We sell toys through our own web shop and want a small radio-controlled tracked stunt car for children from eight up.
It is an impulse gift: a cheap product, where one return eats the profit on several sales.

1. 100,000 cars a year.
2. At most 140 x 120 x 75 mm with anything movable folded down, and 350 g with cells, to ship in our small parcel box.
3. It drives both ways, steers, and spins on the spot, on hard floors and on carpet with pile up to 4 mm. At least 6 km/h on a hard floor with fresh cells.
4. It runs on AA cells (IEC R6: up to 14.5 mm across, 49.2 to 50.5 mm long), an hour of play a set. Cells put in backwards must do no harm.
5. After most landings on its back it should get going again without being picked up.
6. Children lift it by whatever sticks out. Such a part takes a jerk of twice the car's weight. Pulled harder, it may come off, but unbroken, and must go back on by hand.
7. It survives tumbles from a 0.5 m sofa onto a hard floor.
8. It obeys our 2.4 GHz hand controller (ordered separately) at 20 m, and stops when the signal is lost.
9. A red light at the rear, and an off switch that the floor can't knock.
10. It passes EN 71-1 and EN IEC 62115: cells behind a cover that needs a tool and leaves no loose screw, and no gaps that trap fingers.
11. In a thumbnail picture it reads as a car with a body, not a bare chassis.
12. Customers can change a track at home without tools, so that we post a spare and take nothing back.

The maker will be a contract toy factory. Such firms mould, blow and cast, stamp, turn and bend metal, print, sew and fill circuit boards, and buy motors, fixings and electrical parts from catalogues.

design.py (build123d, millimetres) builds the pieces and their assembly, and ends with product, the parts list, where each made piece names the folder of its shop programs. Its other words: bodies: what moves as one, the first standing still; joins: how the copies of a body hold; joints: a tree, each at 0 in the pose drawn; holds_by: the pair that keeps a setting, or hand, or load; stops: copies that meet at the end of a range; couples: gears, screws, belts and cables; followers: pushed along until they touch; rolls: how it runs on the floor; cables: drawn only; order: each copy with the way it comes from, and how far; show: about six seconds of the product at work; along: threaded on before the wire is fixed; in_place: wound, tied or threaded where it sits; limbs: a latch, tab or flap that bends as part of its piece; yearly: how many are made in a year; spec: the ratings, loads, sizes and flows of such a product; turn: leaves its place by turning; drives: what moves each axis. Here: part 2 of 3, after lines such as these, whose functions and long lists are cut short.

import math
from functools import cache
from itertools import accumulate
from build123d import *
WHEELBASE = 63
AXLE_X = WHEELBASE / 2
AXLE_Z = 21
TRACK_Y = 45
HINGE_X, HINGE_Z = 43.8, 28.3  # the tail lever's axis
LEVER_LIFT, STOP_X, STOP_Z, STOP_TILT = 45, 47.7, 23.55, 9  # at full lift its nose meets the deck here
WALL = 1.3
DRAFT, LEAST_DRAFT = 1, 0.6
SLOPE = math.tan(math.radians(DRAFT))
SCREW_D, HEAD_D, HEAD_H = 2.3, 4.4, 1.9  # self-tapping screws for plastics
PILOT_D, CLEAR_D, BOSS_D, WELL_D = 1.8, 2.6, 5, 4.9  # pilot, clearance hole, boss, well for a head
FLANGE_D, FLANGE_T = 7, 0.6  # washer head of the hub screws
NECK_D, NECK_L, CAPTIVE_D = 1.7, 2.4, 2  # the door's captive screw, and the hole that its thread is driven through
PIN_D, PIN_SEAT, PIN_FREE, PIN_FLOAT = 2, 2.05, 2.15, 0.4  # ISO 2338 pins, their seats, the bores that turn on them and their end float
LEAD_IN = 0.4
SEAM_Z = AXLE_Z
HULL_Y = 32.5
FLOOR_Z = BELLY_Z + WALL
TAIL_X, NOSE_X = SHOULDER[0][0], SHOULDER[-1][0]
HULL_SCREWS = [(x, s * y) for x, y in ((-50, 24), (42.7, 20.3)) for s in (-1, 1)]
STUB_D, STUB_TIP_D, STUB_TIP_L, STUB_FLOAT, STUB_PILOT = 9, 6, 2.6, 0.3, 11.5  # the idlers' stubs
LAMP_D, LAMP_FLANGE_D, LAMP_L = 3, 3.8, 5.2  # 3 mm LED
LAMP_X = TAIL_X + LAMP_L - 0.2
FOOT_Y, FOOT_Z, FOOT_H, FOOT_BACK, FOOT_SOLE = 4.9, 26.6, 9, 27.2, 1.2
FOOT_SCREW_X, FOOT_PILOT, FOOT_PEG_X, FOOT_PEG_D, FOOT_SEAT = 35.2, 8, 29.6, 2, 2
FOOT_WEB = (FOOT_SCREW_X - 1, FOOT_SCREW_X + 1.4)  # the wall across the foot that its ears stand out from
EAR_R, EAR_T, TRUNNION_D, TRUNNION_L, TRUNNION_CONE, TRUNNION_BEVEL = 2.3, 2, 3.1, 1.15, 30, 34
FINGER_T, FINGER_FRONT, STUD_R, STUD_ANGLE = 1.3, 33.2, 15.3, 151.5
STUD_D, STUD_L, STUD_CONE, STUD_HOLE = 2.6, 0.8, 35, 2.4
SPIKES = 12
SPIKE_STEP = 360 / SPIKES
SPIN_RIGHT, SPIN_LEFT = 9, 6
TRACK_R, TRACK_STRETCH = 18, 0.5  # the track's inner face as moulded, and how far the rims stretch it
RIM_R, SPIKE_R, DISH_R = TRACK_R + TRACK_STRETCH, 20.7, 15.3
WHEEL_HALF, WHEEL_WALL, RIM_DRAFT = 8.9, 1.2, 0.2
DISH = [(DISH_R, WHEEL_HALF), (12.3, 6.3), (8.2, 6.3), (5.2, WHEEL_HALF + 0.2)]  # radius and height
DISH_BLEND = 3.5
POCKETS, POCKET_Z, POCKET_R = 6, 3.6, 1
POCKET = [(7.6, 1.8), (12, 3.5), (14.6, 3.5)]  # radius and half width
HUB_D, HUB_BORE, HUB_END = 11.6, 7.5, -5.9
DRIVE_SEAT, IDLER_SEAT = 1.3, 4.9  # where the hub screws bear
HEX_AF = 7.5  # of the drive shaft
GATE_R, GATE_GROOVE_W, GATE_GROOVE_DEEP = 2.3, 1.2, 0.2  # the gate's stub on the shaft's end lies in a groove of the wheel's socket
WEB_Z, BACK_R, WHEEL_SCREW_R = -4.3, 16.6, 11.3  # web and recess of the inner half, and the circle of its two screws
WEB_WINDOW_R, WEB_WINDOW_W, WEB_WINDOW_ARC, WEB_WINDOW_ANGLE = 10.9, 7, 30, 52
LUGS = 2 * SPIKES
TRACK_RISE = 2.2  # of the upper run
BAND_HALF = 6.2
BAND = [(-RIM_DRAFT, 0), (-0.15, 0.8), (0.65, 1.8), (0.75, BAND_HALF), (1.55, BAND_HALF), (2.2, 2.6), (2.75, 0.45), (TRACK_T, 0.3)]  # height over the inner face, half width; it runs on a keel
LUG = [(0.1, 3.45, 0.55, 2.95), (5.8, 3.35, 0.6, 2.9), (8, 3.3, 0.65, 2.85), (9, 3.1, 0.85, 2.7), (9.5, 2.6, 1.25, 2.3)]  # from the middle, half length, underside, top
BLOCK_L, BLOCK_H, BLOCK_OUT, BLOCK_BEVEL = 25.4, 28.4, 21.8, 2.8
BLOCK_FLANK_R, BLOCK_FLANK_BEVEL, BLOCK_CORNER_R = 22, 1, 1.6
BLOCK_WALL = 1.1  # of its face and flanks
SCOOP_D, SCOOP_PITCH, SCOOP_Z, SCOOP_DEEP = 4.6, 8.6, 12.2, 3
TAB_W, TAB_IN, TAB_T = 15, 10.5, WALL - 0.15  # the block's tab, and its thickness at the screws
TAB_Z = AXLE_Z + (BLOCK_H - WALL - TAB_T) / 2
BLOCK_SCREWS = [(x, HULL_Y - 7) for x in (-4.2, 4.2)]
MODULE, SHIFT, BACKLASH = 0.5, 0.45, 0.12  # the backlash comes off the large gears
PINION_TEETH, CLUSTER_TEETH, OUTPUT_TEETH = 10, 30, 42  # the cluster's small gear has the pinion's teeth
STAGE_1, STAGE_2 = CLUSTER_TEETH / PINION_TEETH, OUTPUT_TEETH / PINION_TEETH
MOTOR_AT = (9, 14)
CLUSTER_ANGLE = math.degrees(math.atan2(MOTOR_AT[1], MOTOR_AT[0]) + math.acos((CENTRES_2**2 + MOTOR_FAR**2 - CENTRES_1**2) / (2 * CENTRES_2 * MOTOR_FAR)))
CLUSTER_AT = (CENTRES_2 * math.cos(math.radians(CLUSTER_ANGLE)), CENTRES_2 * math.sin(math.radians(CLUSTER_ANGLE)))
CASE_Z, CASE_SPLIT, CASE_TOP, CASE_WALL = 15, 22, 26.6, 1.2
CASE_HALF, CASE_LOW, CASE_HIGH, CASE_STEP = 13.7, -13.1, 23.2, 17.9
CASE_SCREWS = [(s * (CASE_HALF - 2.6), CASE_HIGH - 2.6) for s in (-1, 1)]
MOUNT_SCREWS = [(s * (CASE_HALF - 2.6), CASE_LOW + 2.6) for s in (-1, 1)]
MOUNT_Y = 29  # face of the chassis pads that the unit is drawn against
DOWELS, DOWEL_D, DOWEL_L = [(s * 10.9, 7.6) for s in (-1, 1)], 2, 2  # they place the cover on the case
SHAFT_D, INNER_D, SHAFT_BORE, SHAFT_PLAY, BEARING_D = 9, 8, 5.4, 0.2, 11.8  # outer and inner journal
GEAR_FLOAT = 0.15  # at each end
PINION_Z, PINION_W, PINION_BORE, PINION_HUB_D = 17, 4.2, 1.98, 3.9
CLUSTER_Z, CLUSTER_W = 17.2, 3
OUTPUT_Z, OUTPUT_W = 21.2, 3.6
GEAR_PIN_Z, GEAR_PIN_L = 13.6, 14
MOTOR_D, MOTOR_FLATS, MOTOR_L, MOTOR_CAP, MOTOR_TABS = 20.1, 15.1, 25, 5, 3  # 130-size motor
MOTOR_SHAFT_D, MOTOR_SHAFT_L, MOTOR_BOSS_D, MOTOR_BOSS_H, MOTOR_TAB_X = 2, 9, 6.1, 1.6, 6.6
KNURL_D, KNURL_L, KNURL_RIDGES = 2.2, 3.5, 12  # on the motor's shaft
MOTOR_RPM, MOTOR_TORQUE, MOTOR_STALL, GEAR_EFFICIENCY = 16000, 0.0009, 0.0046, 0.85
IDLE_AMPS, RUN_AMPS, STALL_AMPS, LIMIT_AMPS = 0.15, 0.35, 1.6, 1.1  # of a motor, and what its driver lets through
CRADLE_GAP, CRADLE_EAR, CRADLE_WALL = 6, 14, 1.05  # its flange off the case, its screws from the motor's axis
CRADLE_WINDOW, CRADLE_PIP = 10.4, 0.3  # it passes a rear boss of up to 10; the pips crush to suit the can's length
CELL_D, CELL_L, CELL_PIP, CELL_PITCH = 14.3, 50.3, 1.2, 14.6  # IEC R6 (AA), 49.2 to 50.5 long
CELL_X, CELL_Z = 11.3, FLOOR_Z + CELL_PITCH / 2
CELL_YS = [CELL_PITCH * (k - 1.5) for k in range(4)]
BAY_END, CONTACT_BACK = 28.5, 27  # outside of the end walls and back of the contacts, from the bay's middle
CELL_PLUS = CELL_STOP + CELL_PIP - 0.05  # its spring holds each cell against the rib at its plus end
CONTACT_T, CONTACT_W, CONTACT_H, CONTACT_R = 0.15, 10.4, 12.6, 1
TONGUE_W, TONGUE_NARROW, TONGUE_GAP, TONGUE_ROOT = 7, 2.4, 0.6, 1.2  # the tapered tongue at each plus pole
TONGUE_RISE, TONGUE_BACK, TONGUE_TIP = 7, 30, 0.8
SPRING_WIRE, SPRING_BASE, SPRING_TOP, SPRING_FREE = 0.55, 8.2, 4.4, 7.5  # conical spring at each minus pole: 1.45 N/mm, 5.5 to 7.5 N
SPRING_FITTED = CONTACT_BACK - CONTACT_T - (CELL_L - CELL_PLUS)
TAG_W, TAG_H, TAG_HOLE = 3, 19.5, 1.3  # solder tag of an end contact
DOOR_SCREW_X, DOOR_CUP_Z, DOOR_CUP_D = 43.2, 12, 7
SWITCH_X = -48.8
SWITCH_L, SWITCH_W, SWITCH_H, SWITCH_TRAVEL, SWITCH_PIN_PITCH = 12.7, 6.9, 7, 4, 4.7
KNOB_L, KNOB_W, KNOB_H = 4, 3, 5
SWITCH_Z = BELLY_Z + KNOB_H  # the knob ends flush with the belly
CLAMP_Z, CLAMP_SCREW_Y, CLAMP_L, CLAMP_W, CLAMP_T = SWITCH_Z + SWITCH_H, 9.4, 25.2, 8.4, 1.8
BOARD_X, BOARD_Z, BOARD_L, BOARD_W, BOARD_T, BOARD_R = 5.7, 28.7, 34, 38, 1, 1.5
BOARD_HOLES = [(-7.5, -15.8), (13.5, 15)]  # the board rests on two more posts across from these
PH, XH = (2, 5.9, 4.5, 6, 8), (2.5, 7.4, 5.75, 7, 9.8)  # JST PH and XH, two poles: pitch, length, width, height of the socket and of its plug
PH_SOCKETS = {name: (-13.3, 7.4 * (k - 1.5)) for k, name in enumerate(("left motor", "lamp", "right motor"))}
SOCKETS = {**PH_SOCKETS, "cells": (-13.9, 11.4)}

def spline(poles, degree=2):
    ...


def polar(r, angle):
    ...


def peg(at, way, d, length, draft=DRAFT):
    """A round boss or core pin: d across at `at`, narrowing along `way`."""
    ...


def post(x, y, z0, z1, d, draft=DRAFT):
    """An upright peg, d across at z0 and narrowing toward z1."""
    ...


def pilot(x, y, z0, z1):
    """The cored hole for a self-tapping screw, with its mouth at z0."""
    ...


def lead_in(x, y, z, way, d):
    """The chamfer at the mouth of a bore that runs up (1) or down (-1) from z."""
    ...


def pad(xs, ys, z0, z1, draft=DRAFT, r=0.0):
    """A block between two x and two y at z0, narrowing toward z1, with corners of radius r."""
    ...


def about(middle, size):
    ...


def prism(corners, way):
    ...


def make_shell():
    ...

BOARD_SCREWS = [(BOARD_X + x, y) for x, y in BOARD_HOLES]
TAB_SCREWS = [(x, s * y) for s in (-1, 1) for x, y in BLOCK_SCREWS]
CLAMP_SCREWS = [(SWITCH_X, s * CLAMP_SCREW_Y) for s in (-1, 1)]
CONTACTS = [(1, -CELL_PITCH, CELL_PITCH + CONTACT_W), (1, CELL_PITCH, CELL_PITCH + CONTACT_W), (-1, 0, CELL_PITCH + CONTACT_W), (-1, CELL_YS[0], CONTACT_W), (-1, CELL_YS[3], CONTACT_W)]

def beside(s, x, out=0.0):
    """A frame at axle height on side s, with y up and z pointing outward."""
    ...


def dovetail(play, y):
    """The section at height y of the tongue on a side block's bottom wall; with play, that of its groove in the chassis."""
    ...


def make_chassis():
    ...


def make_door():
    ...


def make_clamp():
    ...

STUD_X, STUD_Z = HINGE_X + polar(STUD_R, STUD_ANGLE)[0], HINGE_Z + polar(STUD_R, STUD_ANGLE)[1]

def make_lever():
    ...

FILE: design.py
def make_hinge_foot():
    top, web = FOOT_Z + FOOT_H, FOOT_WEB
    with BuildPart() as foot:
        with BuildSketch(Plane.XZ):  # the ears
            with BuildLine():
                nose = CenterArc((HINGE_X, HINGE_Z), EAR_R, 2, 63)
                Polyline(nose @ 1, (web[1], top), (web[0] + 0.1, top), (web[0], FOOT_Z), (HINGE_X + EAR_R + 0.05, FOOT_Z), nose @ 0)
            make_face()
        extrude(amount=FOOT_Y, both=True)
        add(pad((web[1] - 0.1, NOSE_X), about(0, 2 * (FOOT_Y - EAR_T) + 0.25), FOOT_Z + 12, FOOT_Z, LEAST_DRAFT), mode=Mode.SUBTRACT)
        with BuildSketch(Plane.XZ):  # the fingers
            Polygon((FOOT_BACK, FOOT_Z), (FINGER_FRONT, FOOT_Z), (FINGER_FRONT - 0.9, STUD_Z + 1.6), (STUD_X - 0.6, STUD_Z + 1.6), (STUD_X - 1.5, STUD_Z + 0.5), (FOOT_BACK + 0.3, FOOT_Z + 4), align=None)
        fingers = extrude(amount=FOOT_Y, both=True, mode=Mode.PRIVATE)
        add(fingers.cut(pad((0, NOSE_X), about(0, 2 * (FOOT_Y - FINGER_T) + 0.25), FOOT_Z + 12, FOOT_Z, LEAST_DRAFT)))
        add([pad((FOOT_BACK + 0.05, FOOT_SCREW_X), about(0, 2 * FOOT_Y), FOOT_Z, FOOT_Z + FOOT_SOLE, 0), post(FOOT_SCREW_X, 0, FOOT_Z, top + 0.4, BOSS_D + 0.2)])
        heel = prism([(x, -2, z) for x, z in ((FOOT_BACK + 0.3, FOOT_Z), (FOOT_BACK + 0.5, FOOT_Z + 2.5), (web[0] - 1.5, top), (web[0], top), (web[0], FOOT_Z))], (0, 4, 0))
        add([heel & pad((0, NOSE_X), about(0, 2.3), FOOT_Z, top + 1), pad((FOOT_BACK + 0.15, FOOT_BACK + 2), about(0, 5.8), FOOT_Z, FOOT_Z + 3.2)])  # the heel's two ribs
        add(post(FOOT_PEG_X, 0, FOOT_Z, FOOT_Z - 1.6, FOOT_PEG_D, 3))
        for s in (-1, 1):
            trunnion = peg((HINGE_X, s * FOOT_Y, HINGE_Z), (0, s, 0), TRUNNION_D, TRUNNION_L, TRUNNION_CONE)
            add(trunnion.split(Plane((0, s * (FOOT_Y + TRUNNION_L), HINGE_Z + 0.1), z_dir=(0, -s, -math.tan(math.radians(TRUNNION_BEVEL))))))  # bevelled on top, where the fin snaps over it
            add(peg((STUD_X, s * FOOT_Y, STUD_Z), (0, s, 0), STUD_D, STUD_L, STUD_CONE))
        add(pilot(FOOT_SCREW_X, 0, FOOT_Z, FOOT_Z + FOOT_PILOT), mode=Mode.SUBTRACT)
    return foot.part


# ---- Wheels, tracks and side blocks. A wheel turns about z, and its outside faces +z.


def spikes(side):
    """The sprocket teeth on one rim; those of the inner rim stand half a pitch on."""
    with BuildPart() as spike:
        root, flank, tip = (RIM_R - 0.6, 3.4), (RIM_R + 0.7, 1.35), (SPIKE_R - 0.3, 0.45)
        below = lambda p: (p[0], -p[1])
        with BuildSketch(Plane.XY.offset(side * WHEEL_HALF)):
            with BuildLine():
                ThreePointArc(below(root), below(flank), below(tip))
                ThreePointArc(below(tip), (SPIKE_R, 0), tip)
                ThreePointArc(tip, flank, root)
                Line(root, below(root))
            make_face()
        extrude(amount=-side * 1.5)
        with BuildSketch(Plane.XY.offset(side * (WHEEL_HALF - 1.5))):  # its blade guides the band's edge
            blade = [(RIM_R - 0.6, 2), (flank[0], flank[1] - 0.2), (tip[0], tip[1] - 0.05)]
            Polygon(*map(below, blade), *blade[::-1], align=None)
        extrude(amount=-side * (WHEEL_HALF - 1.7 - BAND_HALF))
    return [Rot(0, 0, (k + (side < 0) / 2) * SPIKE_STEP) * spike.part for k in range(SPIKES)]


def pockets(grow, z0, z1):
    """The six pockets between the spokes, or grown by a wall, their backs."""
    inner = HUB_D / 2 - 0.6 if grow else POCKET[0][0]  # the backs run into the hub
    half = [(inner, POCKET[0][1] + 0.3 * grow), (POCKET[1][0] - 0.2 * grow, POCKET[1][1] + grow), (POCKET[2][0] + grow, POCKET[2][1] + grow)]
    face = Face(Wire.make_polygon([(r, w, z0) for r, w in half + [(r, -w) for r, w in half[::-1]]]))
    one = Solid.extrude_taper(face if grow else face.fillet_2d(POCKET_R, face.vertices()), (0, 0, z1 - z0), DRAFT)
    return [Rot(0, 0, SPIKE_STEP / 2 + k * 360 / POCKETS) * one for k in range(POCKETS)]


WHEEL_SCREWS = [polar(WHEEL_SCREW_R, SPIKE_STEP / 2 + 180 * k) for k in range(2)]
RIM_INSIDE = RIM_R - WHEEL_WALL - RIM_DRAFT


def wheel_face(seat):
    """The outer half of a wheel, with the hub's well down to `seat`."""
    under = [(r + 0.45 * WHEEL_WALL * way, z - WHEEL_WALL) for (r, z), way in zip(DISH[:3], (1, 1, -1))]
    with BuildPart() as wheel:
        with BuildSketch(Plane.XZ) as profile:
            Polygon((0, seat), (HUB_BORE / 2 - 0.1, seat), (HUB_BORE / 2, DISH[-1][1]), *DISH[::-1], (RIM_R, WHEEL_HALF), (RIM_R - RIM_DRAFT, 0), (RIM_INSIDE + RIM_DRAFT, 0), (RIM_INSIDE, WHEEL_HALF - WHEEL_WALL), *under,
                    (HUB_D / 2 + 0.1, under[-1][1]), (HUB_D / 2 - 0.05, HUB_END + 0.2), (HUB_D / 2 - 0.25, HUB_END), (0, HUB_END), align=None)
            for corner, r in ((DISH[1], DISH_BLEND), (DISH[2], DISH_BLEND), (under[1], DISH_BLEND + WHEEL_WALL), (DISH[3], 1.2), ((HUB_BORE / 2, DISH[3][1]), 0.4)):
                fillet(profile.vertices().sort_by_distance(corner)[0], r)
        revolve(axis=Axis.Z)
        add(spikes(1))
        with BuildPart(mode=Mode.ADD):  # the pockets' backs
            add(pockets(1.1, WHEEL_HALF, POCKET_Z - WHEEL_WALL))
            with BuildSketch(Plane.XZ):
                Polygon((0, 0), (RIM_R - 0.5, 0), (RIM_R - 0.5, WHEEL_HALF - 0.5), *((r, z - 0.5) for r, z in DISH[:3]), (0, DISH[2][1] - 0.5), align=None)
            revolve(axis=Axis.Z, mode=Mode.INTERSECT)
        add(pockets(0, WHEEL_HALF, POCKET_Z), mode=Mode.SUBTRACT)
        for x, y in WHEEL_SCREWS:
            add(post(x, y, POCKET_Z - WHEEL_WALL, WEB_Z, BOSS_D + 0.1))
            add(pilot(x, y, WEB_Z, WEB_Z + 5.8), mode=Mode.SUBTRACT)
    return wheel.part


def hexagon(af, z0, z1):
    """A hexagon shaft or socket, af across at z0 and drafted toward z1."""
    return Solid.extrude_taper(Face(Wire.make_polygon([(*polar(af / math.sqrt(3), 60 * k), z0) for k in range(6)])), (0, 0, z1 - z0), LEAST_DRAFT)


def make_drive_wheel():
    with BuildPart() as wheel:
        add(wheel_face(DRIVE_SEAT))
        add([hexagon(HEX_AF + 0.1, HUB_END, DRIVE_SEAT - WHEEL_WALL), post(0, 0, DRIVE_SEAT - WHEEL_WALL, DRIVE_SEAT, CLEAR_D, 0)], mode=Mode.SUBTRACT)
        add(post(0, 0, HUB_END, HUB_END + 1, SHAFT_D + 0.4, 45), mode=Mode.SUBTRACT)  # lead-in
        with BuildSketch(Plane.XY.offset(DRIVE_SEAT - WHEEL_WALL)):
            Circle(GATE_R + GATE_GROOVE_W / 2)
            Circle(GATE_R - GATE_GROOVE_W / 2, mode=Mode.SUBTRACT)
        extrude(amount=GATE_GROOVE_DEEP, mode=Mode.SUBTRACT)
    return wheel.part


def make_idler():
    with BuildPart() as wheel:
        add(wheel_face(IDLER_SEAT))
        step = IDLER_SEAT - STUB_TIP_L + 2 * STUB_FLOAT
        add([post(0, 0, HUB_END, step, STUB_D + 0.25, LEAST_DRAFT), post(0, 0, step, IDLER_SEAT, STUB_TIP_D + 0.25, 0), lead_in(0, 0, HUB_END, 1, STUB_D + 0.25)], mode=Mode.SUBTRACT)
    return wheel.part


def make_wheel_back():
    web = WEB_Z - WHEEL_WALL
    with BuildPart() as wheel:
        with BuildSketch(Plane.XZ):
            Polygon((HUB_D / 2 + 0.1, web), (BACK_R - 0.3, web), (BACK_R, -WHEEL_HALF), (RIM_R, -WHEEL_HALF), (RIM_R - RIM_DRAFT, 0), (RIM_INSIDE + RIM_DRAFT, 0), (RIM_INSIDE, WEB_Z), (HUB_D / 2 + 0.4, WEB_Z), (HUB_D / 2 + 0.1, WEB_Z - 0.3), align=None)
        revolve(axis=Axis.Z)
        add(spikes(-1))
        with BuildSketch(Plane.XY.offset(web)):  # screw holes, and four windows that lighten the web
            with Locations(*WHEEL_SCREWS):
                Circle(CLEAR_D / 2)
            for angle in (*about(0, 2 * WEB_WINDOW_ANGLE), *about(180, 2 * WEB_WINDOW_ANGLE)):
                SlotArc(Edge.make_circle(WEB_WINDOW_R, start_angle=0, end_angle=WEB_WINDOW_ARC), WEB_WINDOW_W, rotation=SPIKE_STEP / 2 + angle - WEB_WINDOW_ARC / 2)
        extrude(amount=WHEEL_WALL, mode=Mode.SUBTRACT)
    return wheel.part


TRACK_DROP = (AXLE_X**2 - TRACK_RISE**2) / (2 * TRACK_RISE)  # centre of the upper run, below the axles
TRACK_LEAVES = math.degrees(math.atan(AXLE_X / TRACK_DROP))
BAND_SECTION = [*BAND, *((n, -z) for n, z in BAND[:0:-1])]
NEUTRAL = Face(Wire.make_polygon(BAND_SECTION)).center().X  # height of the line that keeps its length as the band bends
TRACK_WRAP = (TRACK_R + NEUTRAL) * math.radians(180 - TRACK_LEAVES)
TRACK_L = WHEELBASE + 2 * TRACK_WRAP + (TRACK_DROP + TRACK_R + TRACK_RISE + NEUTRAL) * math.radians(2 * TRACK_LEAVES)
LUG_PITCH = TRACK_L / LUGS  # one pitch all round: 10.3 as moulded, which the rims stretch to their spikes' 10.4


def on_track(way, high, z):
    """The point so far along the band's neutral line from under the rear axle, `high` above its inner face."""
    way %= TRACK_L
    turned = lambda length: math.degrees(length / (TRACK_R + NEUTRAL))
    if way < WHEELBASE:
        return Vector(way - AXLE_X, -TRACK_R - high, z)
    if way < WHEELBASE + TRACK_WRAP:
        centre, r, angle = (AXLE_X, 0), TRACK_R, turned(way - WHEELBASE) - 90
    elif way < TRACK_L - TRACK_WRAP:
        share = (way - WHEELBASE - TRACK_WRAP) / (TRACK_L - WHEELBASE - 2 * TRACK_WRAP)
        centre, r, angle = (0, -TRACK_DROP), TRACK_DROP + TRACK_R + TRACK_RISE, 90 + TRACK_LEAVES * (2 * share - 1)
    else:
        centre, r, angle = (-AXLE_X, 0), TRACK_R, 270 - turned(TRACK_L - way)
    return Vector(*centre, z) + Vector(polar(r + high, angle))


def track_line():
    ends = [WHEELBASE, WHEELBASE + TRACK_WRAP, TRACK_L - TRACK_WRAP, TRACK_L]
    arcs = [Edge.make_three_point_arc(*(on_track(way, 0, 0) for way in (a, (a + b) / 2, b))) for a, b in zip(ends, ends[1:])]
    return Wire([Edge.make_line(on_track(0, 0, 0), on_track(WHEELBASE, 0, 0)), *arcs])


def lug(way, side):
    sections = []
    for z, half, low, high in LUG:
        right = [(0.5 * half, low), (0.72 * half, low), (half, low + 0.45 * (high - low)), (half, high - 0.45), (half - 0.1, high), (0.6 * half, high), (0.2 * half, high)]
        poles = [(0, low), *right, *((-s, n) for s, n in right[::-1]), (0, low)]
        sections.append(Wire([spline([on_track(way + s, n, side * z) for s, n in poles])]))
    return Solid.make_loft(sections, ruled=True)


def make_track():
    # It is moulded in the shape in which it runs, not as a round ring
    first = WHEELBASE + (TRACK_R + NEUTRAL) * math.radians(90 + SPIN_RIGHT)
    with BuildPart() as track:
        with BuildSketch(Plane.YZ.offset(-AXLE_X)):
            Polygon(*((-TRACK_R - n, z) for n, z in BAND_SECTION), align=None)
        sweep(path=track_line())
        add([lug(first + (k + (side > 0) / 2) * LUG_PITCH, side) for k in range(LUGS) for side in (1, -1)])
    return track.part


def block_form(wall):
    """The side block, standing on the hull's side at z = 0; with a wall, the room in it."""
    top, half, bevel = BLOCK_OUT - wall, BLOCK_H / 2 - wall * WALL / BLOCK_WALL, BLOCK_BEVEL - 0.6 * wall
    lean = top * SLOPE
    with BuildPart() as block:
        add(pad(about(0, BLOCK_L - 2 * wall), about(0, 2 * half), 0, top, r=0 if wall else BLOCK_CORNER_R))
        for s in (-1, 1):
            split(bisect_by=Plane((0, s * (half - lean - bevel), top), z_dir=(0, s, 1)), keep=Keep.BOTTOM)
            add(post(s * AXLE_X, 0, top, 0, 2 * (BLOCK_FLANK_R + wall + lean)), mode=Mode.SUBTRACT)
            add(post(s * AXLE_X, 0, top, top - 3, 2 * (BLOCK_FLANK_R + lean + BLOCK_FLANK_BEVEL + 0.5 * wall), 35), mode=Mode.SUBTRACT)
        add([post(k * SCOOP_PITCH, s * SCOOP_Z, BLOCK_OUT, BLOCK_OUT - SCOOP_DEEP - wall, SCOOP_D + 1.8 * wall, 3) for k in (-1, 0, 1) for s in (-1, 1)], mode=Mode.SUBTRACT)
    return block.part


def block_holes(reach=WALL + 0.2):
    return [peg((x, BLOCK_H / 2 - WALL, y - HULL_Y), (0, 1, 0), CLEAR_D, reach, 0) for x, y in BLOCK_SCREWS]


def make_side_block():
    with BuildPart() as block:
        add(block_form(0))
        add(block_form(BLOCK_WALL), mode=Mode.SUBTRACT)
        add(pad(about(0, TAB_W), (BLOCK_H / 2 - WALL, BLOCK_H / 2), 0, -TAB_IN, LEAST_DRAFT))  # the top wall runs on as the tab
        add(block_holes(), mode=Mode.SUBTRACT)
        extrude(Face(dovetail(0, -BLOCK_H / 2)), WALL, dir=(0, 1, 0))
    return block.part


# ---- Drive unit


def gear(teeth, shift):
    """An involute gear's outline, with a tooth on +x."""
    pitch, base = MODULE * teeth / 2, MODULE * teeth / 2 * math.cos(math.radians(20))
    tip, root = pitch + MODULE * (1 + shift), pitch - MODULE * (1.35 - shift)
    involute = lambda r: math.tan(a := math.acos(min(base / r, 1))) - a
    half = lambda r: math.degrees((MODULE * (math.pi / 2 + 2 * shift * math.tan(math.radians(20))) - BACKLASH * (shift < 0)) / (2 * pitch) + involute(pitch) - involute(r))
    radii, step, edges = (base, base + 0.45 * (tip - base), tip), 360 / teeth, []
    for k in range(teeth):
        up, down = [polar(r, k * step - half(r)) for r in radii], [polar(r, k * step + half(r)) for r in radii[::-1]]
        edges += [Edge.make_line(polar(root, k * step - half(base)), up[0]), Edge.make_three_point_arc(*up), Edge.make_line(up[-1], down[0]), Edge.make_three_point_arc(*down)]
        edges += [Edge.make_line(down[-1], polar(root, k * step + half(base))), Edge.make_line(polar(root, k * step + half(base)), polar(root, (k + 1) * step - half(base)))]
    return Face(Wire(edges))


PLATE_TOP, COVER_INSIDE, THRUST_Z = CASE_Z + CASE_WALL, CASE_TOP - 1.3, CLUSTER_Z - GEAR_FLOAT
PINION_L = CASE_Z + MOTOR_SHAFT_L - PINION_Z  # it is pressed on until it is flush with the shaft's end
CLUSTER_L = COVER_INSIDE - GEAR_FLOAT - CLUSTER_Z
HEX_START, SHAFT_END = TRACK_Y + HUB_END - 0.1, TRACK_Y + DRIVE_SEAT - WHEEL_WALL
BEARING_END, BORE_END = HEX_START - 0.4, HEX_START - 2


def make_pinion():
    with BuildPart() as pinion:
        extrude(gear(PINION_TEETH, SHIFT), PINION_W, dir=(0, 0, 1))
        add(post(0, 0, PINION_W, PINION_L, PINION_HUB_D))
        add([post(0, 0, 0, PINION_L, PINION_BORE, 0), post(0, 0, 0, 0.3, PINION_BORE + 0.55, 45)], mode=Mode.SUBTRACT)
    return pinion.part


def make_cluster_gear():
    with BuildPart() as cluster:
        extrude(gear(CLUSTER_TEETH, -SHIFT), CLUSTER_W, dir=(0, 0, 1))
        extrude(gear(PINION_TEETH, SHIFT), CLUSTER_L, dir=(0, 0, 1))
        with BuildSketch(Plane.XZ):  # the web is cored from one side
            Polygon((2.4, 0), (5.4, 0), (5.2, CLUSTER_W / 2), (2.6, CLUSTER_W / 2), align=None)
        revolve(axis=Axis.Z, mode=Mode.SUBTRACT)
        add([post(0, 0, 0, CLUSTER_L, PIN_FREE, 0), post(0, 0, 0, 0.4, PIN_FREE + 0.6, 45)], mode=Mode.SUBTRACT)
    return cluster.part


def make_output_gear():
    r, inner, top, collar = SHAFT_D / 2, INNER_D / 2, OUTPUT_Z + OUTPUT_W, COVER_INSIDE - GEAR_FLOAT
    with BuildPart() as output:
        extrude(Pos(0, 0, OUTPUT_Z) * gear(OUTPUT_TEETH, -SHIFT), OUTPUT_W, dir=(0, 0, 1))
        with BuildSketch(Plane.XZ):
            Polygon((inner + 0.65, OUTPUT_Z), (8.4, OUTPUT_Z), (8.2, top - 1.5), (inner + 0.75, top - 1.5), align=None)
        revolve(axis=Axis.Z, mode=Mode.SUBTRACT)
        with BuildSketch(Plane.XZ):  # journals and thrust collars; the outer journal reaches into the wheel, close to the track's middle
            Polygon((0, CASE_Z), (inner - 0.3, CASE_Z), (inner, CASE_Z + 0.3), (inner, CLUSTER_Z), (inner + 0.6, CLUSTER_Z), (inner + 0.65, OUTPUT_Z), (r + 1.3, top), (r + 1.2, collar), (r + 0.15, collar),
                    (r, HEX_START - 0.3), (r - 0.1, HEX_START - 0.2), (HEX_AF / 2 - 0.1, HEX_START + 0.6), (0, HEX_START + 0.6), align=None)
        revolve(axis=Axis.Z)
        add(hexagon(HEX_AF + 0.02, HEX_START - 0.3, SHAFT_END))
        add(post(0, 0, SHAFT_END - 3, SHAFT_END + 0.01, 16, 0).cut(post(0, 0, SHAFT_END - 3, SHAFT_END + 0.01, HEX_AF + 5.6, 45)), mode=Mode.SUBTRACT)  # lead-in
        with BuildSketch(Plane.XZ):  # the core runs out in a cone inside the bearing
            Polygon((0, CASE_Z), (SHAFT_BORE / 2, CASE_Z), (SHAFT_BORE / 2 - 0.2, BORE_END - 2.5), (PILOT_D / 2, BORE_END), (0, BORE_END), align=None)
        revolve(axis=Axis.Z, mode=Mode.SUBTRACT)
        add(pilot(0, 0, SHAFT_END, BORE_END), mode=Mode.SUBTRACT)
    return output.part


CRADLE_SCREWS = [(MOTOR_AT[0], MOTOR_AT[1] + s * CRADLE_EAR) for s in (-1, 1)]


def case_outline(wall, high, z0, z1):
    return pad(about(0, 2 * (CASE_HALF - wall)), (CASE_LOW + wall, high - wall), z0, z1, r=2.6 - wall)


def make_gear_case():
    with BuildPart() as case:
        add(case_outline(0, CASE_HIGH, CASE_SPLIT, CASE_Z))
        add(case_outline(CASE_WALL - 0.1, CASE_HIGH, CASE_SPLIT, PLATE_TOP), mode=Mode.SUBTRACT)
        with BuildSketch(Plane.XY.offset(CASE_Z)):  # ear for the cradle's upper screw
            with Locations((CRADLE_SCREWS[1][0], CRADLE_SCREWS[1][1] - 2.8)):
                SlotCenterToCenter(5.6, BOSS_D, 90)
        extrude(amount=PLATE_TOP - CASE_Z)
        for x, y in CASE_SCREWS + MOUNT_SCREWS:
            add(post(x, y, PLATE_TOP, CASE_SPLIT, BOSS_D - 0.15))
            add(pilot(x, y, CASE_SPLIT, CASE_Z), mode=Mode.SUBTRACT)
        for x, y in CRADLE_SCREWS:
            add(post(x, y, CASE_Z, CASE_Z - CRADLE_GAP, BOSS_D - 0.1))
            add(pilot(x, y, CASE_Z - CRADLE_GAP, PLATE_TOP), mode=Mode.SUBTRACT)
        for x, y in DOWELS:
            add([post(x, y, PLATE_TOP, CASE_SPLIT, 3.8), post(x, y, CASE_SPLIT, CASE_SPLIT + DOWEL_L - LEAD_IN, DOWEL_D, 0), post(x, y, CASE_SPLIT + DOWEL_L - LEAD_IN, CASE_SPLIT + DOWEL_L, DOWEL_D, 35)])
            add(post(x, y, CASE_Z, CASE_SPLIT - 1.4, 1.8), mode=Mode.SUBTRACT)  # cored from the back
        add([post(*CLUSTER_AT, CASE_Z, GEAR_PIN_Z - 1, 4), post(*CLUSTER_AT, PLATE_TOP, THRUST_Z, 4.4), post(0, 0, PLATE_TOP, THRUST_Z, INNER_D + 2.1)])  # the gear pin's seat and the inner bearing
        add([post(*CLUSTER_AT, GEAR_PIN_Z, THRUST_Z, PIN_SEAT, 0), lead_in(*CLUSTER_AT, THRUST_Z, -1, PIN_SEAT)], mode=Mode.SUBTRACT)
        add([post(0, 0, CASE_Z, THRUST_Z, INNER_D + SHAFT_PLAY, 0), lead_in(0, 0, THRUST_Z, -1, INNER_D)], mode=Mode.SUBTRACT)
        add([post(*MOTOR_AT, CASE_Z, PLATE_TOP, MOTOR_BOSS_D + 0.1, 0), lead_in(*MOTOR_AT, CASE_Z, 1, MOTOR_BOSS_D + 0.1)], mode=Mode.SUBTRACT)
    return case.part


def make_gear_cover():
    with BuildPart() as cover:
        add([case_outline(0, CASE_HIGH, CASE_SPLIT, CASE_SPLIT + CASE_WALL), case_outline(0, CASE_STEP, CASE_SPLIT, CASE_TOP)])
        add(case_outline(CASE_WALL - 0.1, CASE_STEP, CASE_SPLIT, COVER_INSIDE), mode=Mode.SUBTRACT)
        for x, y in MOUNT_SCREWS:  # sleeves that reach to the chassis
            add(post(x, y, CASE_SPLIT, MOUNT_Y, BOSS_D))
            add(post(x, y, MOUNT_Y, CASE_SPLIT, CLEAR_D + 0.1, LEAST_DRAFT), mode=Mode.SUBTRACT)
        add([post(0, 0, CASE_TOP, BEARING_END, BEARING_D + 0.1, LEAST_DRAFT), post(*CLUSTER_AT, CASE_TOP, GEAR_PIN_Z + GEAR_PIN_L + PIN_FLOAT + 1, 4.4)])
        add([post(0, 0, COVER_INSIDE, BEARING_END, SHAFT_D + SHAFT_PLAY + 0.3, 0.65), lead_in(0, 0, COVER_INSIDE, 1, SHAFT_D + SHAFT_PLAY + 0.3)], mode=Mode.SUBTRACT)
        add([post(*CLUSTER_AT, COVER_INSIDE, GEAR_PIN_Z + GEAR_PIN_L + PIN_FLOAT, PIN_SEAT, 0), lead_in(*CLUSTER_AT, COVER_INSIDE, 1, PIN_SEAT)], mode=Mode.SUBTRACT)
        for x, y in DOWELS:
            add(post(x, y, COVER_INSIDE, CASE_SPLIT, 4))
            add(post(x, y, CASE_SPLIT, CASE_SPLIT + DOWEL_L + 0.6, DOWEL_D + 0.1, 0), mode=Mode.SUBTRACT)
        add([post(x, y, CASE_SPLIT, CASE_SPLIT + CASE_WALL, CLEAR_D, 0) for x, y in CASE_SCREWS], mode=Mode.SUBTRACT)
    return cover.part


def can(grow, z0, z1, draft=0.0):
    """The motor's section, round with two flats, grown all round at z0 and narrowing toward z1."""
    return post(0, 0, z0, z1, MOTOR_D + 2 * grow, draft) & pad(about(0, 2 * MOTOR_D), about(0, MOTOR_FLATS + 2 * grow), z0, z1, draft)


CRADLE_FLOOR = -MOTOR_L - CRADLE_PIP


def cradle_vents():
    return [pad(about(x, 2), about(s * (MOTOR_FLATS / 2 + 1), 3.4), CRADLE_FLOOR - 1.1, CRADLE_FLOOR + 13) for x in (-2.8, 2.8) for s in (-1, 1)]


def cradle_room():
    return [can(0.25, -CRADLE_GAP, CRADLE_FLOOR, LEAST_DRAFT), can(0.25 + LEAD_IN, -CRADLE_GAP, -CRADLE_GAP - 1, 30)]


def make_motor_cradle():
    with BuildPart() as cradle:
        add(can(0.25 + CRADLE_WALL, -CRADLE_GAP, CRADLE_FLOOR - 1.1, LEAST_DRAFT))
        with BuildSketch(Plane.XY.offset(-CRADLE_GAP)):
            SlotCenterToCenter(2 * CRADLE_EAR, BOSS_D)
        extrude(amount=-WALL)
        add([*cradle_room(), *cradle_vents()], mode=Mode.SUBTRACT)
        add([post(x, y, CRADLE_FLOOR, -MOTOR_L, 1.2, 45) for x in about(0, 12.4) for y in about(0, 9.2)])
        with BuildSketch(Plane.XY.offset(-CRADLE_GAP)):
            Circle(CRADLE_WINDOW / 2)
            RectangleRounded(2 * MOTOR_TAB_X + 2, 3.4, 0.5)
            with GridLocations(2 * CRADLE_EAR, 0, 2, 1):
                Circle(CLEAR_D / 2)
        extrude(amount=-MOTOR_L, mode=Mode.SUBTRACT)
    return cradle.part

# ---- Cell contacts and board

# The tongue's straight length, so that its crest meets the cell
TONGUE_L = (CONTACT_BACK - CELL_PLUS - CONTACT_T - (2 * CONTACT_R + CONTACT_T) * (1 - math.cos(math.radians(TONGUE_RISE)))) / math.sin(math.radians(TONGUE_RISE))
TONGUE_BENDS = [math.radians(a) * (CONTACT_R + 0.5 * CONTACT_T) for a in (TONGUE_RISE, TONGUE_BACK)]
TONGUE_END = TONGUE_ROOT + TONGUE_BENDS[0] + TONGUE_L + TONGUE_BENDS[1] + TONGUE_TIP  # in the flat
BARB = [(-0.1, 2), (0.1, 2), (-0.1, 4)]  # out from the slot's side, and up


def contact_outline(wide, tag):
    right = [(wide / 2 - 0.1, 0), *((wide / 2 + x, y) for x, y in BARB), (wide / 2 - 0.15, CONTACT_H - 0.6), (wide / 2 - 0.7, CONTACT_H)]
    right += [(TAG_W / 2, CONTACT_H), (TAG_W / 2, TAG_H - 0.5), (TAG_W / 2 - 0.5, TAG_H)] * tag
    return right + [(-x, y) for x, y in right[::-1]]


def tongue_outline(x, gap):
    """A tongue in the flat, or grown by a gap, its window."""
    right = [(TONGUE_W / 2 + gap, TONGUE_ROOT), (TONGUE_W / 2 + gap, TONGUE_ROOT + 0.5), (TONGUE_NARROW / 2 + gap, TONGUE_END - 2), (TONGUE_NARROW / 2 + gap, TONGUE_END + gap)]
    return [(x + u, v) for u, v in right + [(-u, v) for u, v in right[::-1]]]


def contact(wide, tongues, tag=False):
    """A plate in x and y with a springy tongue lanced out toward +z for a plus pole."""
    with BuildPart() as plate:
        with BuildSketch():
            Polygon(*contact_outline(wide, tag), align=None)
            for x in tongues:
                Polygon(*tongue_outline(x, TONGUE_GAP), align=None, mode=Mode.SUBTRACT)
            if tag:
                with Locations((0, TAG_H - TAG_W / 2)):
                    Circle(TAG_HOLE / 2, mode=Mode.SUBTRACT)
        extrude(amount=CONTACT_T)
        for x in tongues:
            with BuildLine(Plane.YZ.offset(x)) as middle:
                root = JernArc((TONGUE_ROOT, CONTACT_T / 2), (1, 0), CONTACT_R + CONTACT_T / 2, TONGUE_RISE)
                arm = PolarLine(root @ 1, TONGUE_L, TONGUE_RISE)
                crest = JernArc(arm @ 1, arm % 1, CONTACT_R + CONTACT_T / 2, -TONGUE_BACK)
                PolarLine(crest @ 1, TONGUE_TIP, TONGUE_RISE - TONGUE_BACK)
            with BuildSketch(Plane((x, TONGUE_ROOT, CONTACT_T / 2), (1, 0, 0), (0, 1, 0))):
                Rectangle(TONGUE_W, CONTACT_T)
            add(sweep(path=middle.wire(), mode=Mode.PRIVATE) & prism([(u, v, -1) for u, v in tongue_outline(x, 0)], (0, 0, 4)))
    return plate.part


def make_bridge_contact():
    return contact(CELL_PITCH + CONTACT_W, (-CELL_PITCH / 2,))


def make_rear_bridge_contact():
    return contact(CELL_PITCH + CONTACT_W, (CELL_PITCH / 2,))


def make_end_contact():
    return contact(CONTACT_W, (0,), tag=True)


def make_minus_contact():
    return contact(CONTACT_W, (), tag=True)


def make_board():
    with BuildPart() as board:
        with BuildSketch():
            RectangleRounded(BOARD_L, BOARD_W, BOARD_R)
            with Locations(*BOARD_HOLES):
                Circle(CLEAR_D / 2, mode=Mode.SUBTRACT)
        extrude(amount=BOARD_T)
    return board.part


# ---- Bought parts


def make_screw(length, flange=False, captive=False):
    shank = [(SCREW_D / 2, -NECK_L), (NECK_D / 2, -NECK_L), (NECK_D / 2, 0)] if captive else [(SCREW_D / 2, 0)]
    head = [(FLANGE_D / 2, 0), (FLANGE_D / 2, FLANGE_T), (HEAD_D / 2 - 0.2, FLANGE_T)] if flange else [(HEAD_D / 2, 0)]
    with BuildPart() as screw:
        with BuildSketch(Plane.XZ):
            with BuildLine():
                side = Polyline((1.45, HEAD_H), (0, HEAD_H), (0, -length), (0.25, -length), (SCREW_D / 2, 0.8 * SCREW_D - length), *shank, *head, (head[-1][0], 1.1))
                RadiusArc(side @ 0, side @ 1, 1.2)
            make_face()
        revolve(axis=Axis.Z)
        for long, wide in ((2.4, 0.55), (0.55, 2.4)):  # cross recess
            add(pad(about(0, long), about(0, wide), HEAD_H, HEAD_H - 1, 6), mode=Mode.SUBTRACT)
    return screw.part


def make_pin(length):
    with BuildPart() as pin:
        Cylinder(PIN_D / 2, length, align=(Align.CENTER, Align.CENTER, Align.MIN))
        chamfer(pin.edges().filter_by(GeomType.CIRCLE), 0.2)
    return pin.part


def make_motor():
    with BuildPart() as motor:
        add(can(0, 0, MOTOR_CAP - MOTOR_L))
        fillet(motor.faces().sort_by(Axis.Z)[-1].edges(), 0.9)
        add(can(-0.5, MOTOR_CAP - MOTOR_L, -MOTOR_L))  # plastic end cap
        add([post(0, 0, 0, MOTOR_BOSS_H, MOTOR_BOSS_D, 0), post(0, 0, -MOTOR_L, -MOTOR_L - MOTOR_TABS / 2, MOTOR_BOSS_D, 0)])
        add(post(0, 0, -MOTOR_BOSS_H - 1, MOTOR_BOSS_H, MOTOR_SHAFT_D + 0.04, 0), mode=Mode.SUBTRACT)
        add([pad(about(s * MOTOR_TAB_X, 0.4), about(0, 2), -MOTOR_L, -MOTOR_L - MOTOR_TABS, 0) for s in (-1, 1)])
    return motor.part


def make_motor_shaft():
    with BuildPart() as shaft:
        add(post(0, 0, -MOTOR_BOSS_H - 0.9, MOTOR_SHAFT_L, MOTOR_SHAFT_D, 0))
        chamfer(shaft.edges().group_by(Axis.Z)[-1], 0.2)
        with BuildSketch(Plane.XY.offset(PINION_Z - CASE_Z + 0.5)):  # straight knurl
            Polygon(*(polar(MOTOR_SHAFT_D / 2 - 0.05 if k % 2 else KNURL_D / 2, 180 * k / KNURL_RIDGES) for k in range(2 * KNURL_RIDGES)), align=None)
        extrude(amount=KNURL_L)
    return shaft.part


def make_capacitor():
    """A disc capacitor whose leads span the motor's tags."""
    with BuildPart() as capacitor:
        Cylinder(2.2, 1.6)
        fillet(capacitor.edges().filter_by(GeomType.CIRCLE), 0.6)
        Cylinder(0.25, 2 * MOTOR_TAB_X - 0.4, rotation=(0, 90, 0))
    return capacitor.part


def make_cell():
    with BuildPart() as cell:
        add(post(0, 0, 0, CELL_L - CELL_PIP, CELL_D, 0))
        chamfer(cell.edges().filter_by(GeomType.CIRCLE), 0.4)
        add(post(0, 0, CELL_L - CELL_PIP, CELL_L, 5.1, 0))
    return cell.part


def make_cell_spring():
    with BuildPart() as spring:
        with BuildSketch(Plane.XZ):
            Polygon((SPRING_BASE / 2 - SPRING_WIRE, 0), (SPRING_BASE / 2, 0), (SPRING_TOP / 2, SPRING_FITTED), (SPRING_TOP / 2 - SPRING_WIRE, SPRING_FITTED), align=None)
        revolve(axis=Axis.Z)
    return spring.part


def make_lamp():
    with BuildPart() as lamp:
        add(post(0, 0, 0, LAMP_L, LAMP_D, 0))
        fillet(lamp.edges().sort_by(Axis.Z)[-1], LAMP_D / 2 - 0.1)
        add(post(0, 0, 0, 1, LAMP_FLANGE_D, 0))
        add([pad(about(s * 1.25, 0.5), about(0, 0.5), 0, -4, 0) for s in (-1, 1)])
    return lamp.part


def make_switch():
    with BuildPart() as switch:
        add(pad(about(0, SWITCH_L - 0.4), about(0, SWITCH_W - 0.4), 0, SWITCH_H, 0))
        add(pad(about(0, SWITCH_L), about(0, SWITCH_W), 0.8, SWITCH_H, 0))  # steel frame
        add(pad(about(0, KNOB_L + SWITCH_TRAVEL + 0.2), about(0, KNOB_W + 0.2), SWITCH_H - 1, SWITCH_H, 0), mode=Mode.SUBTRACT)
        add([pad(about(k * SWITCH_PIN_PITCH, 1.2), about(0, 0.4), 0, -3.2, 0) for k in (-1, 0, 1)])
    return switch.part


def make_switch_knob():
    with BuildPart() as knob:
        add(pad(about(SWITCH_TRAVEL / 2, KNOB_L), about(0, KNOB_W), SWITCH_H - 0.95, SWITCH_H + KNOB_H, 0))
        fillet(knob.edges().group_by(Axis.Z)[-1], 0.8)
    return knob.part


def plug_body(series, grow):
    _, long, wide, high, _ = series
    return [pad(about(0, wide - 1.2 + 2 * grow), about(0, long - 1.1 + 2 * grow), 1.2, high, 0), pad((-wide / 2, 0), about(0, 1.2 + 2 * grow), 1.2, high, 0)]  # with its key


def make_socket(series):
    _, long, wide, high, _ = series
    with BuildPart() as socket:
        add(pad(about(0, wide), about(0, long), 0, high, 0))
        add(plug_body(series, 0), mode=Mode.SUBTRACT)
    return socket.part


def make_plug(series):
    _, long, wide, high, top = series
    with BuildPart() as plug:
        add(plug_body(series, 0.015))
        add(pad(about(0, wide), about(0, long - 0.1), high, top, 0))
    return plug.part


# ---- Where the pieces stand. Of each pair, copy 1 is on the right and copy 2 on the left.

SIDES = {"right": -1, "left": 1}
SPINS = {-1: SPIN_RIGHT, 1: SPIN_LEFT}
FLIP = Rot(180, 0, 0)
MOTOR_ANGLE = math.degrees(math.atan2(MOTOR_AT[1] - CLUSTER_AT[1], MOTOR_AT[0] - CLUSTER_AT[0]))
TAG_Z = -MOTOR_L - MOTOR_TABS + 0.55  # where the motor's tags are soldered
CONTACT_Z = FLOOR_Z + 0.1
BOARD_TOP = BOARD_Z + BOARD_T


def meshed(turn, toward, teeth, other_teeth):
    """How far a gear is turned when it meshes with one that is turned by `turn` and sees it at the angle `toward`."""
    return toward + 180 + 180 / other_teeth - (turn - toward) * teeth / other_teeth


CLUSTER_TURNS = [meshed(SPINS[s], CLUSTER_ANGLE, OUTPUT_TEETH, PINION_TEETH) for s in SPINS]
PINION_TURNS = [meshed(turn, MOTOR_ANGLE, CLUSTER_TEETH, PINION_TEETH) for turn in CLUSTER_TURNS]
UNITS = [beside(s, -AXLE_X) for s in SPINS]
MOTORS = [unit * Pos(*MOTOR_AT, CASE_Z) * Rot(0, 0, 90) for unit in UNITS]
DRIVE_WHEELS, IDLERS = ([beside(s, x, TRACK_Y) * Rot(0, 0, SPINS[s]) for s in SPINS] for x in (-AXLE_X, AXLE_X))
CONTACT_PLACES = [Plane((CELL_X + end * CONTACT_BACK, y, CONTACT_Z), (0, -end, 0), (-end, 0, 0)).location for end, y, _ in CONTACTS]
CELLS = [Pos(CELL_X + (-1) ** k * (CELL_L - CELL_PLUS), y, CELL_Z) * Rot(0, -90 * (-1) ** k, 0) for k, y in enumerate(CELL_YS)]
SWITCH = Plane((SWITCH_X, 0, CLAMP_Z), (0, 1, 0), (0, 0, -1)).location
*PLUGS, CELL_PLUG = [Pos(BOARD_X + x, y, BOARD_TOP) for x, y in SOCKETS.values()]
HINGE = Pos(HINGE_X, 0, HINGE_Z)

if __name__ == "__main__":
    short_screw, screw, long_screw, hub_screw = make_screw(6), make_screw(8), make_screw(14), make_screw(8, flange=True)
    bridge_contact, cell_spring, cell, socket, plug = make_bridge_contact(), make_cell_spring(), make_cell(), make_socket(PH), make_plug(PH)
    gear_case, gear_cover, gear_pin, pinion, cluster_gear, output_gear = make_gear_case(), make_gear_cover(), make_pin(GEAR_PIN_L), make_pinion(), make_cluster_gear(), make_output_gear()
    motor, motor_shaft, capacitor, motor_cradle = make_motor(), make_motor_shaft(), make_capacitor(), make_motor_cradle()
    drive_wheel, idler, wheel_back, track, side_block = make_drive_wheel(), make_idler(), make_wheel_back(), make_track(), make_side_block()
    assembly = Compound(children=[
        Pos() * make_chassis(),  # Chassis-1
        Pos() * make_shell(),  # Shell-1
        *[Pos(x, y, SEAM_Z - WALL) * FLIP * screw for x, y in HULL_SCREWS],  # Hull screw
        Pos() * make_lever(),  # Tail lever-1
        Pos() * make_hinge_foot(),  # Hinge foot-1
        Pos(FOOT_SCREW_X, 0, FOOT_Z - FOOT_SEAT) * FLIP * hub_screw,  # Foot screw-1
        *[unit * gear_case for unit in UNITS],  # Gear case
        *[unit * gear_cover for unit in UNITS],  # Gear cover
        *[unit * Pos(x, y, CASE_SPLIT + CASE_WALL) * short_screw for unit in UNITS for x, y in CASE_SCREWS],  # Case screw
        *[unit * Pos(x, y, MOUNT_Y + WALL) * long_screw for unit in UNITS for x, y in MOUNT_SCREWS],  # Unit screw
        *[unit * Pos(*CLUSTER_AT, GEAR_PIN_Z) * gear_pin for unit in UNITS],  # Gear pin
        *[unit * Pos(*CLUSTER_AT, CLUSTER_Z) * Rot(0, 0, turn) * cluster_gear for unit, turn in zip(UNITS, CLUSTER_TURNS)],  # Cluster gear
        *[unit * Rot(0, 0, turn) * output_gear for unit, turn in zip(UNITS, SPINS.values())],  # Output gear
        *[unit * Pos(*MOTOR_AT, PINION_Z) * Rot(0, 0, turn) * pinion for unit, turn in zip(UNITS, PINION_TURNS)],  # Pinion
        *[place * motor for place in MOTORS],  # Motor
        *[place * motor_shaft for place in MOTORS],  # Motor shaft
        *[place * Pos(0, 0, TAG_Z) * capacitor for place in MOTORS],  # Motor capacitor
        *[place * motor_cradle for place in MOTORS],  # Motor cradle
        *[unit * Pos(x, y, CASE_Z - CRADLE_GAP - WALL) * FLIP * screw for unit in UNITS for x, y in CRADLE_SCREWS],  # Cradle screw
        *[place * drive_wheel for place in DRIVE_WHEELS],  # Drive wheel
        *[place * idler for place in IDLERS],  # Idler
        *[place * wheel_back for place in DRIVE_WHEELS + IDLERS],  # Wheel back
        *[place * Pos(x, y, WEB_Z - WHEEL_WALL) * FLIP * short_screw for place in DRIVE_WHEELS + IDLERS for x, y in WHEEL_SCREWS],  # Wheel screw
        *[place * Pos(0, 0, seat) * hub_screw for places, seat in ((DRIVE_WHEELS, DRIVE_SEAT), (IDLERS, IDLER_SEAT + STUB_FLOAT)) for place in places],  # Hub screw
        *[Pos(0, s * TRACK_Y, AXLE_Z) * Rot(90, 0, 0) * track for s in SPINS],  # Track
        *[beside(s, 0, HULL_Y) * side_block for s in SPINS],  # Side block
        *[Pos(x, y, TAB_Z + TAB_T) * screw for x, y in TAB_SCREWS],  # Block screw
        *[place * bridge_contact for place in CONTACT_PLACES[:2]],  # Bridge contact
        CONTACT_PLACES[2] * make_rear_bridge_contact(),  # Rear bridge contact-1
        CONTACT_PLACES[3] * make_end_contact(),  # End contact-1
        CONTACT_PLACES[4] * make_minus_contact(),  # Minus contact-1
        *[place * Pos(0, 0, -SPRING_FITTED) * cell_spring for place in CELLS],  # Cell spring
        *[place * cell for place in CELLS],  # Cell
        Pos() * make_door(),  # Cell door-1
        Pos(DOOR_SCREW_X, 0, DOOR_CUP_Z - WALL) * FLIP * make_screw(8, captive=True),  # Door screw-1
        SWITCH * make_switch(),  # Switch-1
        SWITCH * make_switch_knob(),  # Switch knob-1
        Pos(SWITCH_X, 0, CLAMP_Z) * make_clamp(),  # Switch clamp-1
        *[Pos(x, y, CLAMP_Z + CLAMP_T) * screw for x, y in CLAMP_SCREWS],  # Clamp screw
        Pos(BOARD_X, 0, BOARD_Z) * make_board(),  # Receiver board-1
        *[Pos(x, y, BOARD_TOP) * short_screw for x, y in BOARD_SCREWS],  # Board screw
        *[place * socket for place in PLUGS],  # Socket
        *[place * plug for place in PLUGS],  # Plug
        CELL_PLUG * make_socket(XH),  # Cell socket-1
        CELL_PLUG * make_plug(XH),  # Cell plug-1
        Plane((LAMP_X, 0, SEAM_Z), (0, 1, 0), (-1, 0, 0)).location * make_lamp(),  # Tail lamp-1
    ])


# ---- The product

UP, DOWN, AHEAD, BACK, LEFT, RIGHT = [0, 0, 1], [0, 0, -1], [1, 0, 0], [-1, 0, 0], [0, 1, 0], [0, -1, 0]
WHITE, BLACK = "#f1f0e6 plastic", "#0d0d0e plastic"
RATIO = STAGE_1 * STAGE_2
WHEEL_RPM = MOTOR_RPM * (1 - MOTOR_TORQUE / MOTOR_STALL) / RATIO  # at the rated torque; a turn lays down 12 lugs, which makes 7.7 km/h
MOTOR_PEAK = MOTOR_STALL * (LIMIT_AMPS - IDLE_AMPS) / (STALL_AMPS - IDLE_AMPS)
MOTOR = f"small brushed DC motor 130, 6 V, {MOTOR_RPM} rpm, {STALL_AMPS} A stalled, knurled shaft"
SLIDE_SWITCH = f"slide switch SPDT, {SWITCH_L} x {SWITCH_W}, {SWITCH_TRAVEL} mm travel, lever {KNOB_H}, 3 A"
PAIRS = [(n, name, s) for n, (name, s) in enumerate(SIDES.items(), 1)]


def copies(name, count, group=1):
    """The names of one group of `count` copies."""
    return [f"{name}-{count * (group - 1) + k + 1}" for k in range(count)]


def made(folder, material, finish, **more):
    return {"folder": folder, "material": material, "finish": finish, **more}


def tapping(kind, grams, plain):
    return {"bought": f"{kind} tapping screw 2.3x8", "material": "steel", "finish": "nickel", "grams": grams, "threads": [{"male": True, "d": SCREW_D, "pitch": -1, "from": [0, 0, -plain], "to": [0, 0, -8]}]}


def put(names, way, travel):
    return {"put": [names] if isinstance(names, str) else names, "from": way, "travel": travel}


def spot(place):
    return list(place.position)


def unit_steps(n, name, s):
    out, inward = [0, s, 0], [0, -s, 0]
    steps = [{"put": [f"Gear case-{n}"]}, put(f"Gear pin-{n}", out, 12), put([f"Motor-{n}", f"Motor shaft-{n}"], inward, 20), put(f"Motor cradle-{n}", inward, 26), put(copies("Cradle screw", 2, n), inward, 25),
             put(f"Pinion-{n}", out, 12), put(f"Motor capacitor-{n}", inward, 5), put(f"Cluster gear-{n}", out, 12), put(f"Output gear-{n}", out, 14), put(f"Gear cover-{n}", out, 26),
             put(copies("Case screw", 2, n), out, 25)]
    return [{"group": f"{name} unit", "steps": steps}, put(f"@{name} unit", UP, 50), put(copies("Unit screw", 2, n), out, 25)]


def wheel_steps(face, k, s):
    steps = [{"put": [face]}, put(f"Wheel back-{k}", [0, -s, 0], 12), put(copies("Wheel screw", 2, k), [0, -s, 0], 12)]
    return [{"group": f"wheel {k}", "steps": steps}, put(f"@wheel {k}", [0, s, 0], 20), put(f"Hub screw-{k}", [0, s, 0], 18)]


def sprung_steps(spring, contact):
    inward = BACK if contact.startswith("Bridge") else AHEAD
    return [{"group": f"sprung {contact}", "steps": [{"put": [contact]}, put(spring, inward, 5)]}, put(f"@sprung {contact}", DOWN, 24)]


def lead(colour, d, *points):
    return {"d": d, "finish": f"{colour} plastic", "through": [["frame", list(at), way] for at, way in points]}


def into(socket, pole):
    """The last stretch of a lead, down into one pole of a plug."""
    (x, y), (pitch, *_, top) = SOCKETS[socket], PH if socket in PH_SOCKETS else XH
    return [((BOARD_X + x, y + pole * pitch / 2, BOARD_TOP + top + above), DOWN) for above in (1.5, 0)]


def motor_tag(s, high, dx, dz):
    return -AXLE_X - s * MOTOR_AT[0] + dx, s * (CASE_Z + TAG_Z), AXLE_Z + MOTOR_AT[1] + high * MOTOR_TAB_X + dz


BOARD_SOCKETS, BOARD_PLUGS = copies("Socket", 3) + ["Cell socket-1"], copies("Plug", 3) + ["Cell plug-1"]
CELL_TAGS = [(CELL_X - CONTACT_BACK + CONTACT_T, y, CONTACT_Z + TAG_H - 0.6) for y in CELL_YS[::3]]  # plus, minus
SWITCH_TAGS = [(SWITCH_X + 0.2, y, CLAMP_Z + 2.7) for y in (0, SWITCH_PIN_PITCH)]
LAMP_LEADS = [(LAMP_X + 4, y, SEAM_Z) for y in (-1.25, 1.25)]
SPRUNG_CONTACTS = dict(zip(copies("Cell spring", 4), ["Bridge contact-1", "Rear bridge contact-1", "Bridge contact-2", "Minus contact-1"]))

product = {
    "name": "Radio-controlled tracked stunt car",
    "yearly": 100000,
    "pieces": {
        "Chassis": made("chassis", "ABS", WHITE),
        "Shell": made("shell", "ABS", WHITE),
        "Cell door": made("cell_door", "ABS", WHITE),
        "Switch clamp": made("switch_clamp", "ABS", WHITE),
        "Tail lever": made("tail_lever", "PC-ABS", BLACK),
        "Hinge foot": made("hinge_foot", "acetal (POM)", BLACK),
        "Gear case": made("gear_case", "PA6", BLACK),
        "Gear cover": made("gear_cover", "PA6", BLACK),
        "Motor cradle": made("motor_cradle", "ABS", BLACK),
        "Pinion": made("pinion", "acetal (POM)", "white plastic"),
        "Cluster gear": made("cluster_gear", "PA6", "#e6dfc4 plastic"),
        "Output gear": made("output_gear", "acetal (POM)", "white plastic"),
        "Drive wheel": made("drive_wheel", "PA6", BLACK),
        "Idler": made("idler", "PA6", BLACK),
        "Wheel back": made("wheel_back", "ABS", BLACK),
        "Track": made("track", "TPE", "#2fb0dc rubber"),
        "Side block": made("side_block", "ABS", BLACK),
        "Bridge contact": made("bridge_contact", "stainless spring steel 301", "nickel", flexible=True),
        "Rear bridge contact": made("rear_bridge_contact", "stainless spring steel 301", "nickel", flexible=True),
        "End contact": made("end_contact", "stainless spring steel 301", "nickel", flexible=True),
        "Minus contact": made("minus_contact", "stainless spring steel 301", "nickel"),
        "Receiver board": made("receiver_board", "FR4", "green plastic"),
        "Motor": {"bought": MOTOR, "material": "steel", "finish": "zinc steel", "grams": 16.6},
        "Motor shaft": {"bought": MOTOR, "material": "steel", "finish": "steel", "grams": 0.3},
        "Motor capacitor": {"bought": "ceramic disc capacitor 100 nF 50 V", "material": "ceramic", "finish": "#c8802c plastic", "grams": 0.1},
        "Switch": {"bought": SLIDE_SWITCH, "material": "steel", "finish": "zinc steel", "grams": 1.5},
        "Switch knob": {"bought": SLIDE_SWITCH, "material": "plastic", "finish": BLACK, "grams": 0.3},
        "Socket": {"bought": "JST PH socket B2B-PH-K, 2 poles, 2 A", "material": "plastic", "finish": "white plastic", "grams": 0.15},
        "Plug": {"bought": "JST PH plug PHR-2, 2 poles, 2 A", "material": "plastic", "finish": "white plastic", "grams": 0.1},
        "Cell socket": {"bought": "JST XH socket B2B-XH-A, 2 poles, 3 A", "material": "plastic", "finish": "white plastic", "grams": 0.3},
        "Cell plug": {"bought": "JST XH plug XHP-2, 2 poles, 3 A", "material": "plastic", "finish": "white plastic", "grams": 0.2},
        "Cell": {"bought": "CELL AA", "grams": 23},
        "Cell spring": {"bought": f"conical battery spring for AA cells, wire {SPRING_WIRE}, {SPRING_BASE} to {SPRING_TOP} across, {SPRING_FREE} free", "material": "stainless steel 304", "finish": "nickel", "grams": 0.15},
        "Tail lamp": {"bought": "LED 3", "finish": "#8c1016 plastic"},
        "Gear pin": {"bought": f"ISO2338 {PIN_D}x{GEAR_PIN_L}"},
        **{f"{name} screw": tapping("washer-head", 0.5, 0) for name in ("Hub", "Foot")},
        "Door screw": tapping("necked captive", 0.4, NECK_L),
        "Unit screw": {"bought": "TAPPING 2.3x14"},
        **{f"{name} screw": {"bought": "TAPPING 2.3x8"} for name in ("Hull", "Cradle", "Block", "Clamp")},
        **{f"{name} screw": {"bought": "TAPPING 2.3x6"} for name in ("Case", "Board")},
        "Wheel screw": {"bought": "TAPPING 2.3x6", "finish": "blackened steel"},
    },
    "bodies": {
        "frame": ["Chassis-1"],
        **{f"{name} drive": [f"Output gear-{n}", f"Drive wheel-{n}", f"Wheel back-{n}", f"Hub screw-{n}", *copies("Wheel screw", 2, n)] for n, name, s in PAIRS},
        **{f"{name} idler": [f"Idler-{n}", f"Wheel back-{n + 2}", *copies("Wheel screw", 2, n + 2)] for n, name, s in PAIRS},
        **{f"{name} cluster": [f"Cluster gear-{n}"] for n, name, s in PAIRS},
        **{f"{name} motor": [f"Motor shaft-{n}", f"Pinion-{n}"] for n, name, s in PAIRS},
        "lever": ["Tail lever-1"],
        "knob": ["Switch knob-1"],
    },
    # The pinion holds by the shaft's knurl and each contact by two barbs; the springs are spot-welded on and plated with their contacts, in copper and then nickel. A plug holds by its friction lock
    "joins": [
        *(join for n in (1, 2) for join in ([f"Pinion-{n}", f"Motor shaft-{n}", "press"], [f"Motor capacitor-{n}", f"Motor-{n}", "solder"])),
        *([contact, "Chassis-1", "press"] for contact in [*SPRUNG_CONTACTS.values(), "End contact-1"]),
        *([spring, contact, "weld"] for spring, contact in SPRUNG_CONTACTS.items()),
        *([socket, "Receiver board-1", "solder"] for socket in BOARD_SOCKETS),
        *([plug, socket, "press"] for plug, socket in zip(BOARD_PLUGS, BOARD_SOCKETS)),
    ],
    # Gears, bearings and the idlers' stubs run in grease, which isn't drawn
    "joints": [
        *({"name": f"{name} {body}", "type": "hinge", "on": "frame", "moves": f"{name} {body}", "at": spot(place), "axis": LEFT} for n, name, s in PAIRS
          for body, place in (("drive", UNITS[n - 1] * Pos(0, 0, CASE_TOP)), ("idler", IDLERS[n - 1]), ("cluster", UNITS[n - 1] * Pos(*CLUSTER_AT, CASE_SPLIT)), ("motor", MOTORS[n - 1]))),
        {"name": "lever", "type": "hinge", "on": "frame", "moves": "lever", "at": spot(HINGE), "axis": LEFT, "range": [0, LEVER_LIFT], "holds_by": ["right finger", "Tail lever-1"]},
        {"name": "switch", "type": "slide", "on": "frame", "moves": "knob", "at": [SWITCH_X, 0, SWITCH_Z], "axis": RIGHT, "range": [0, SWITCH_TRAVEL]},
    ],
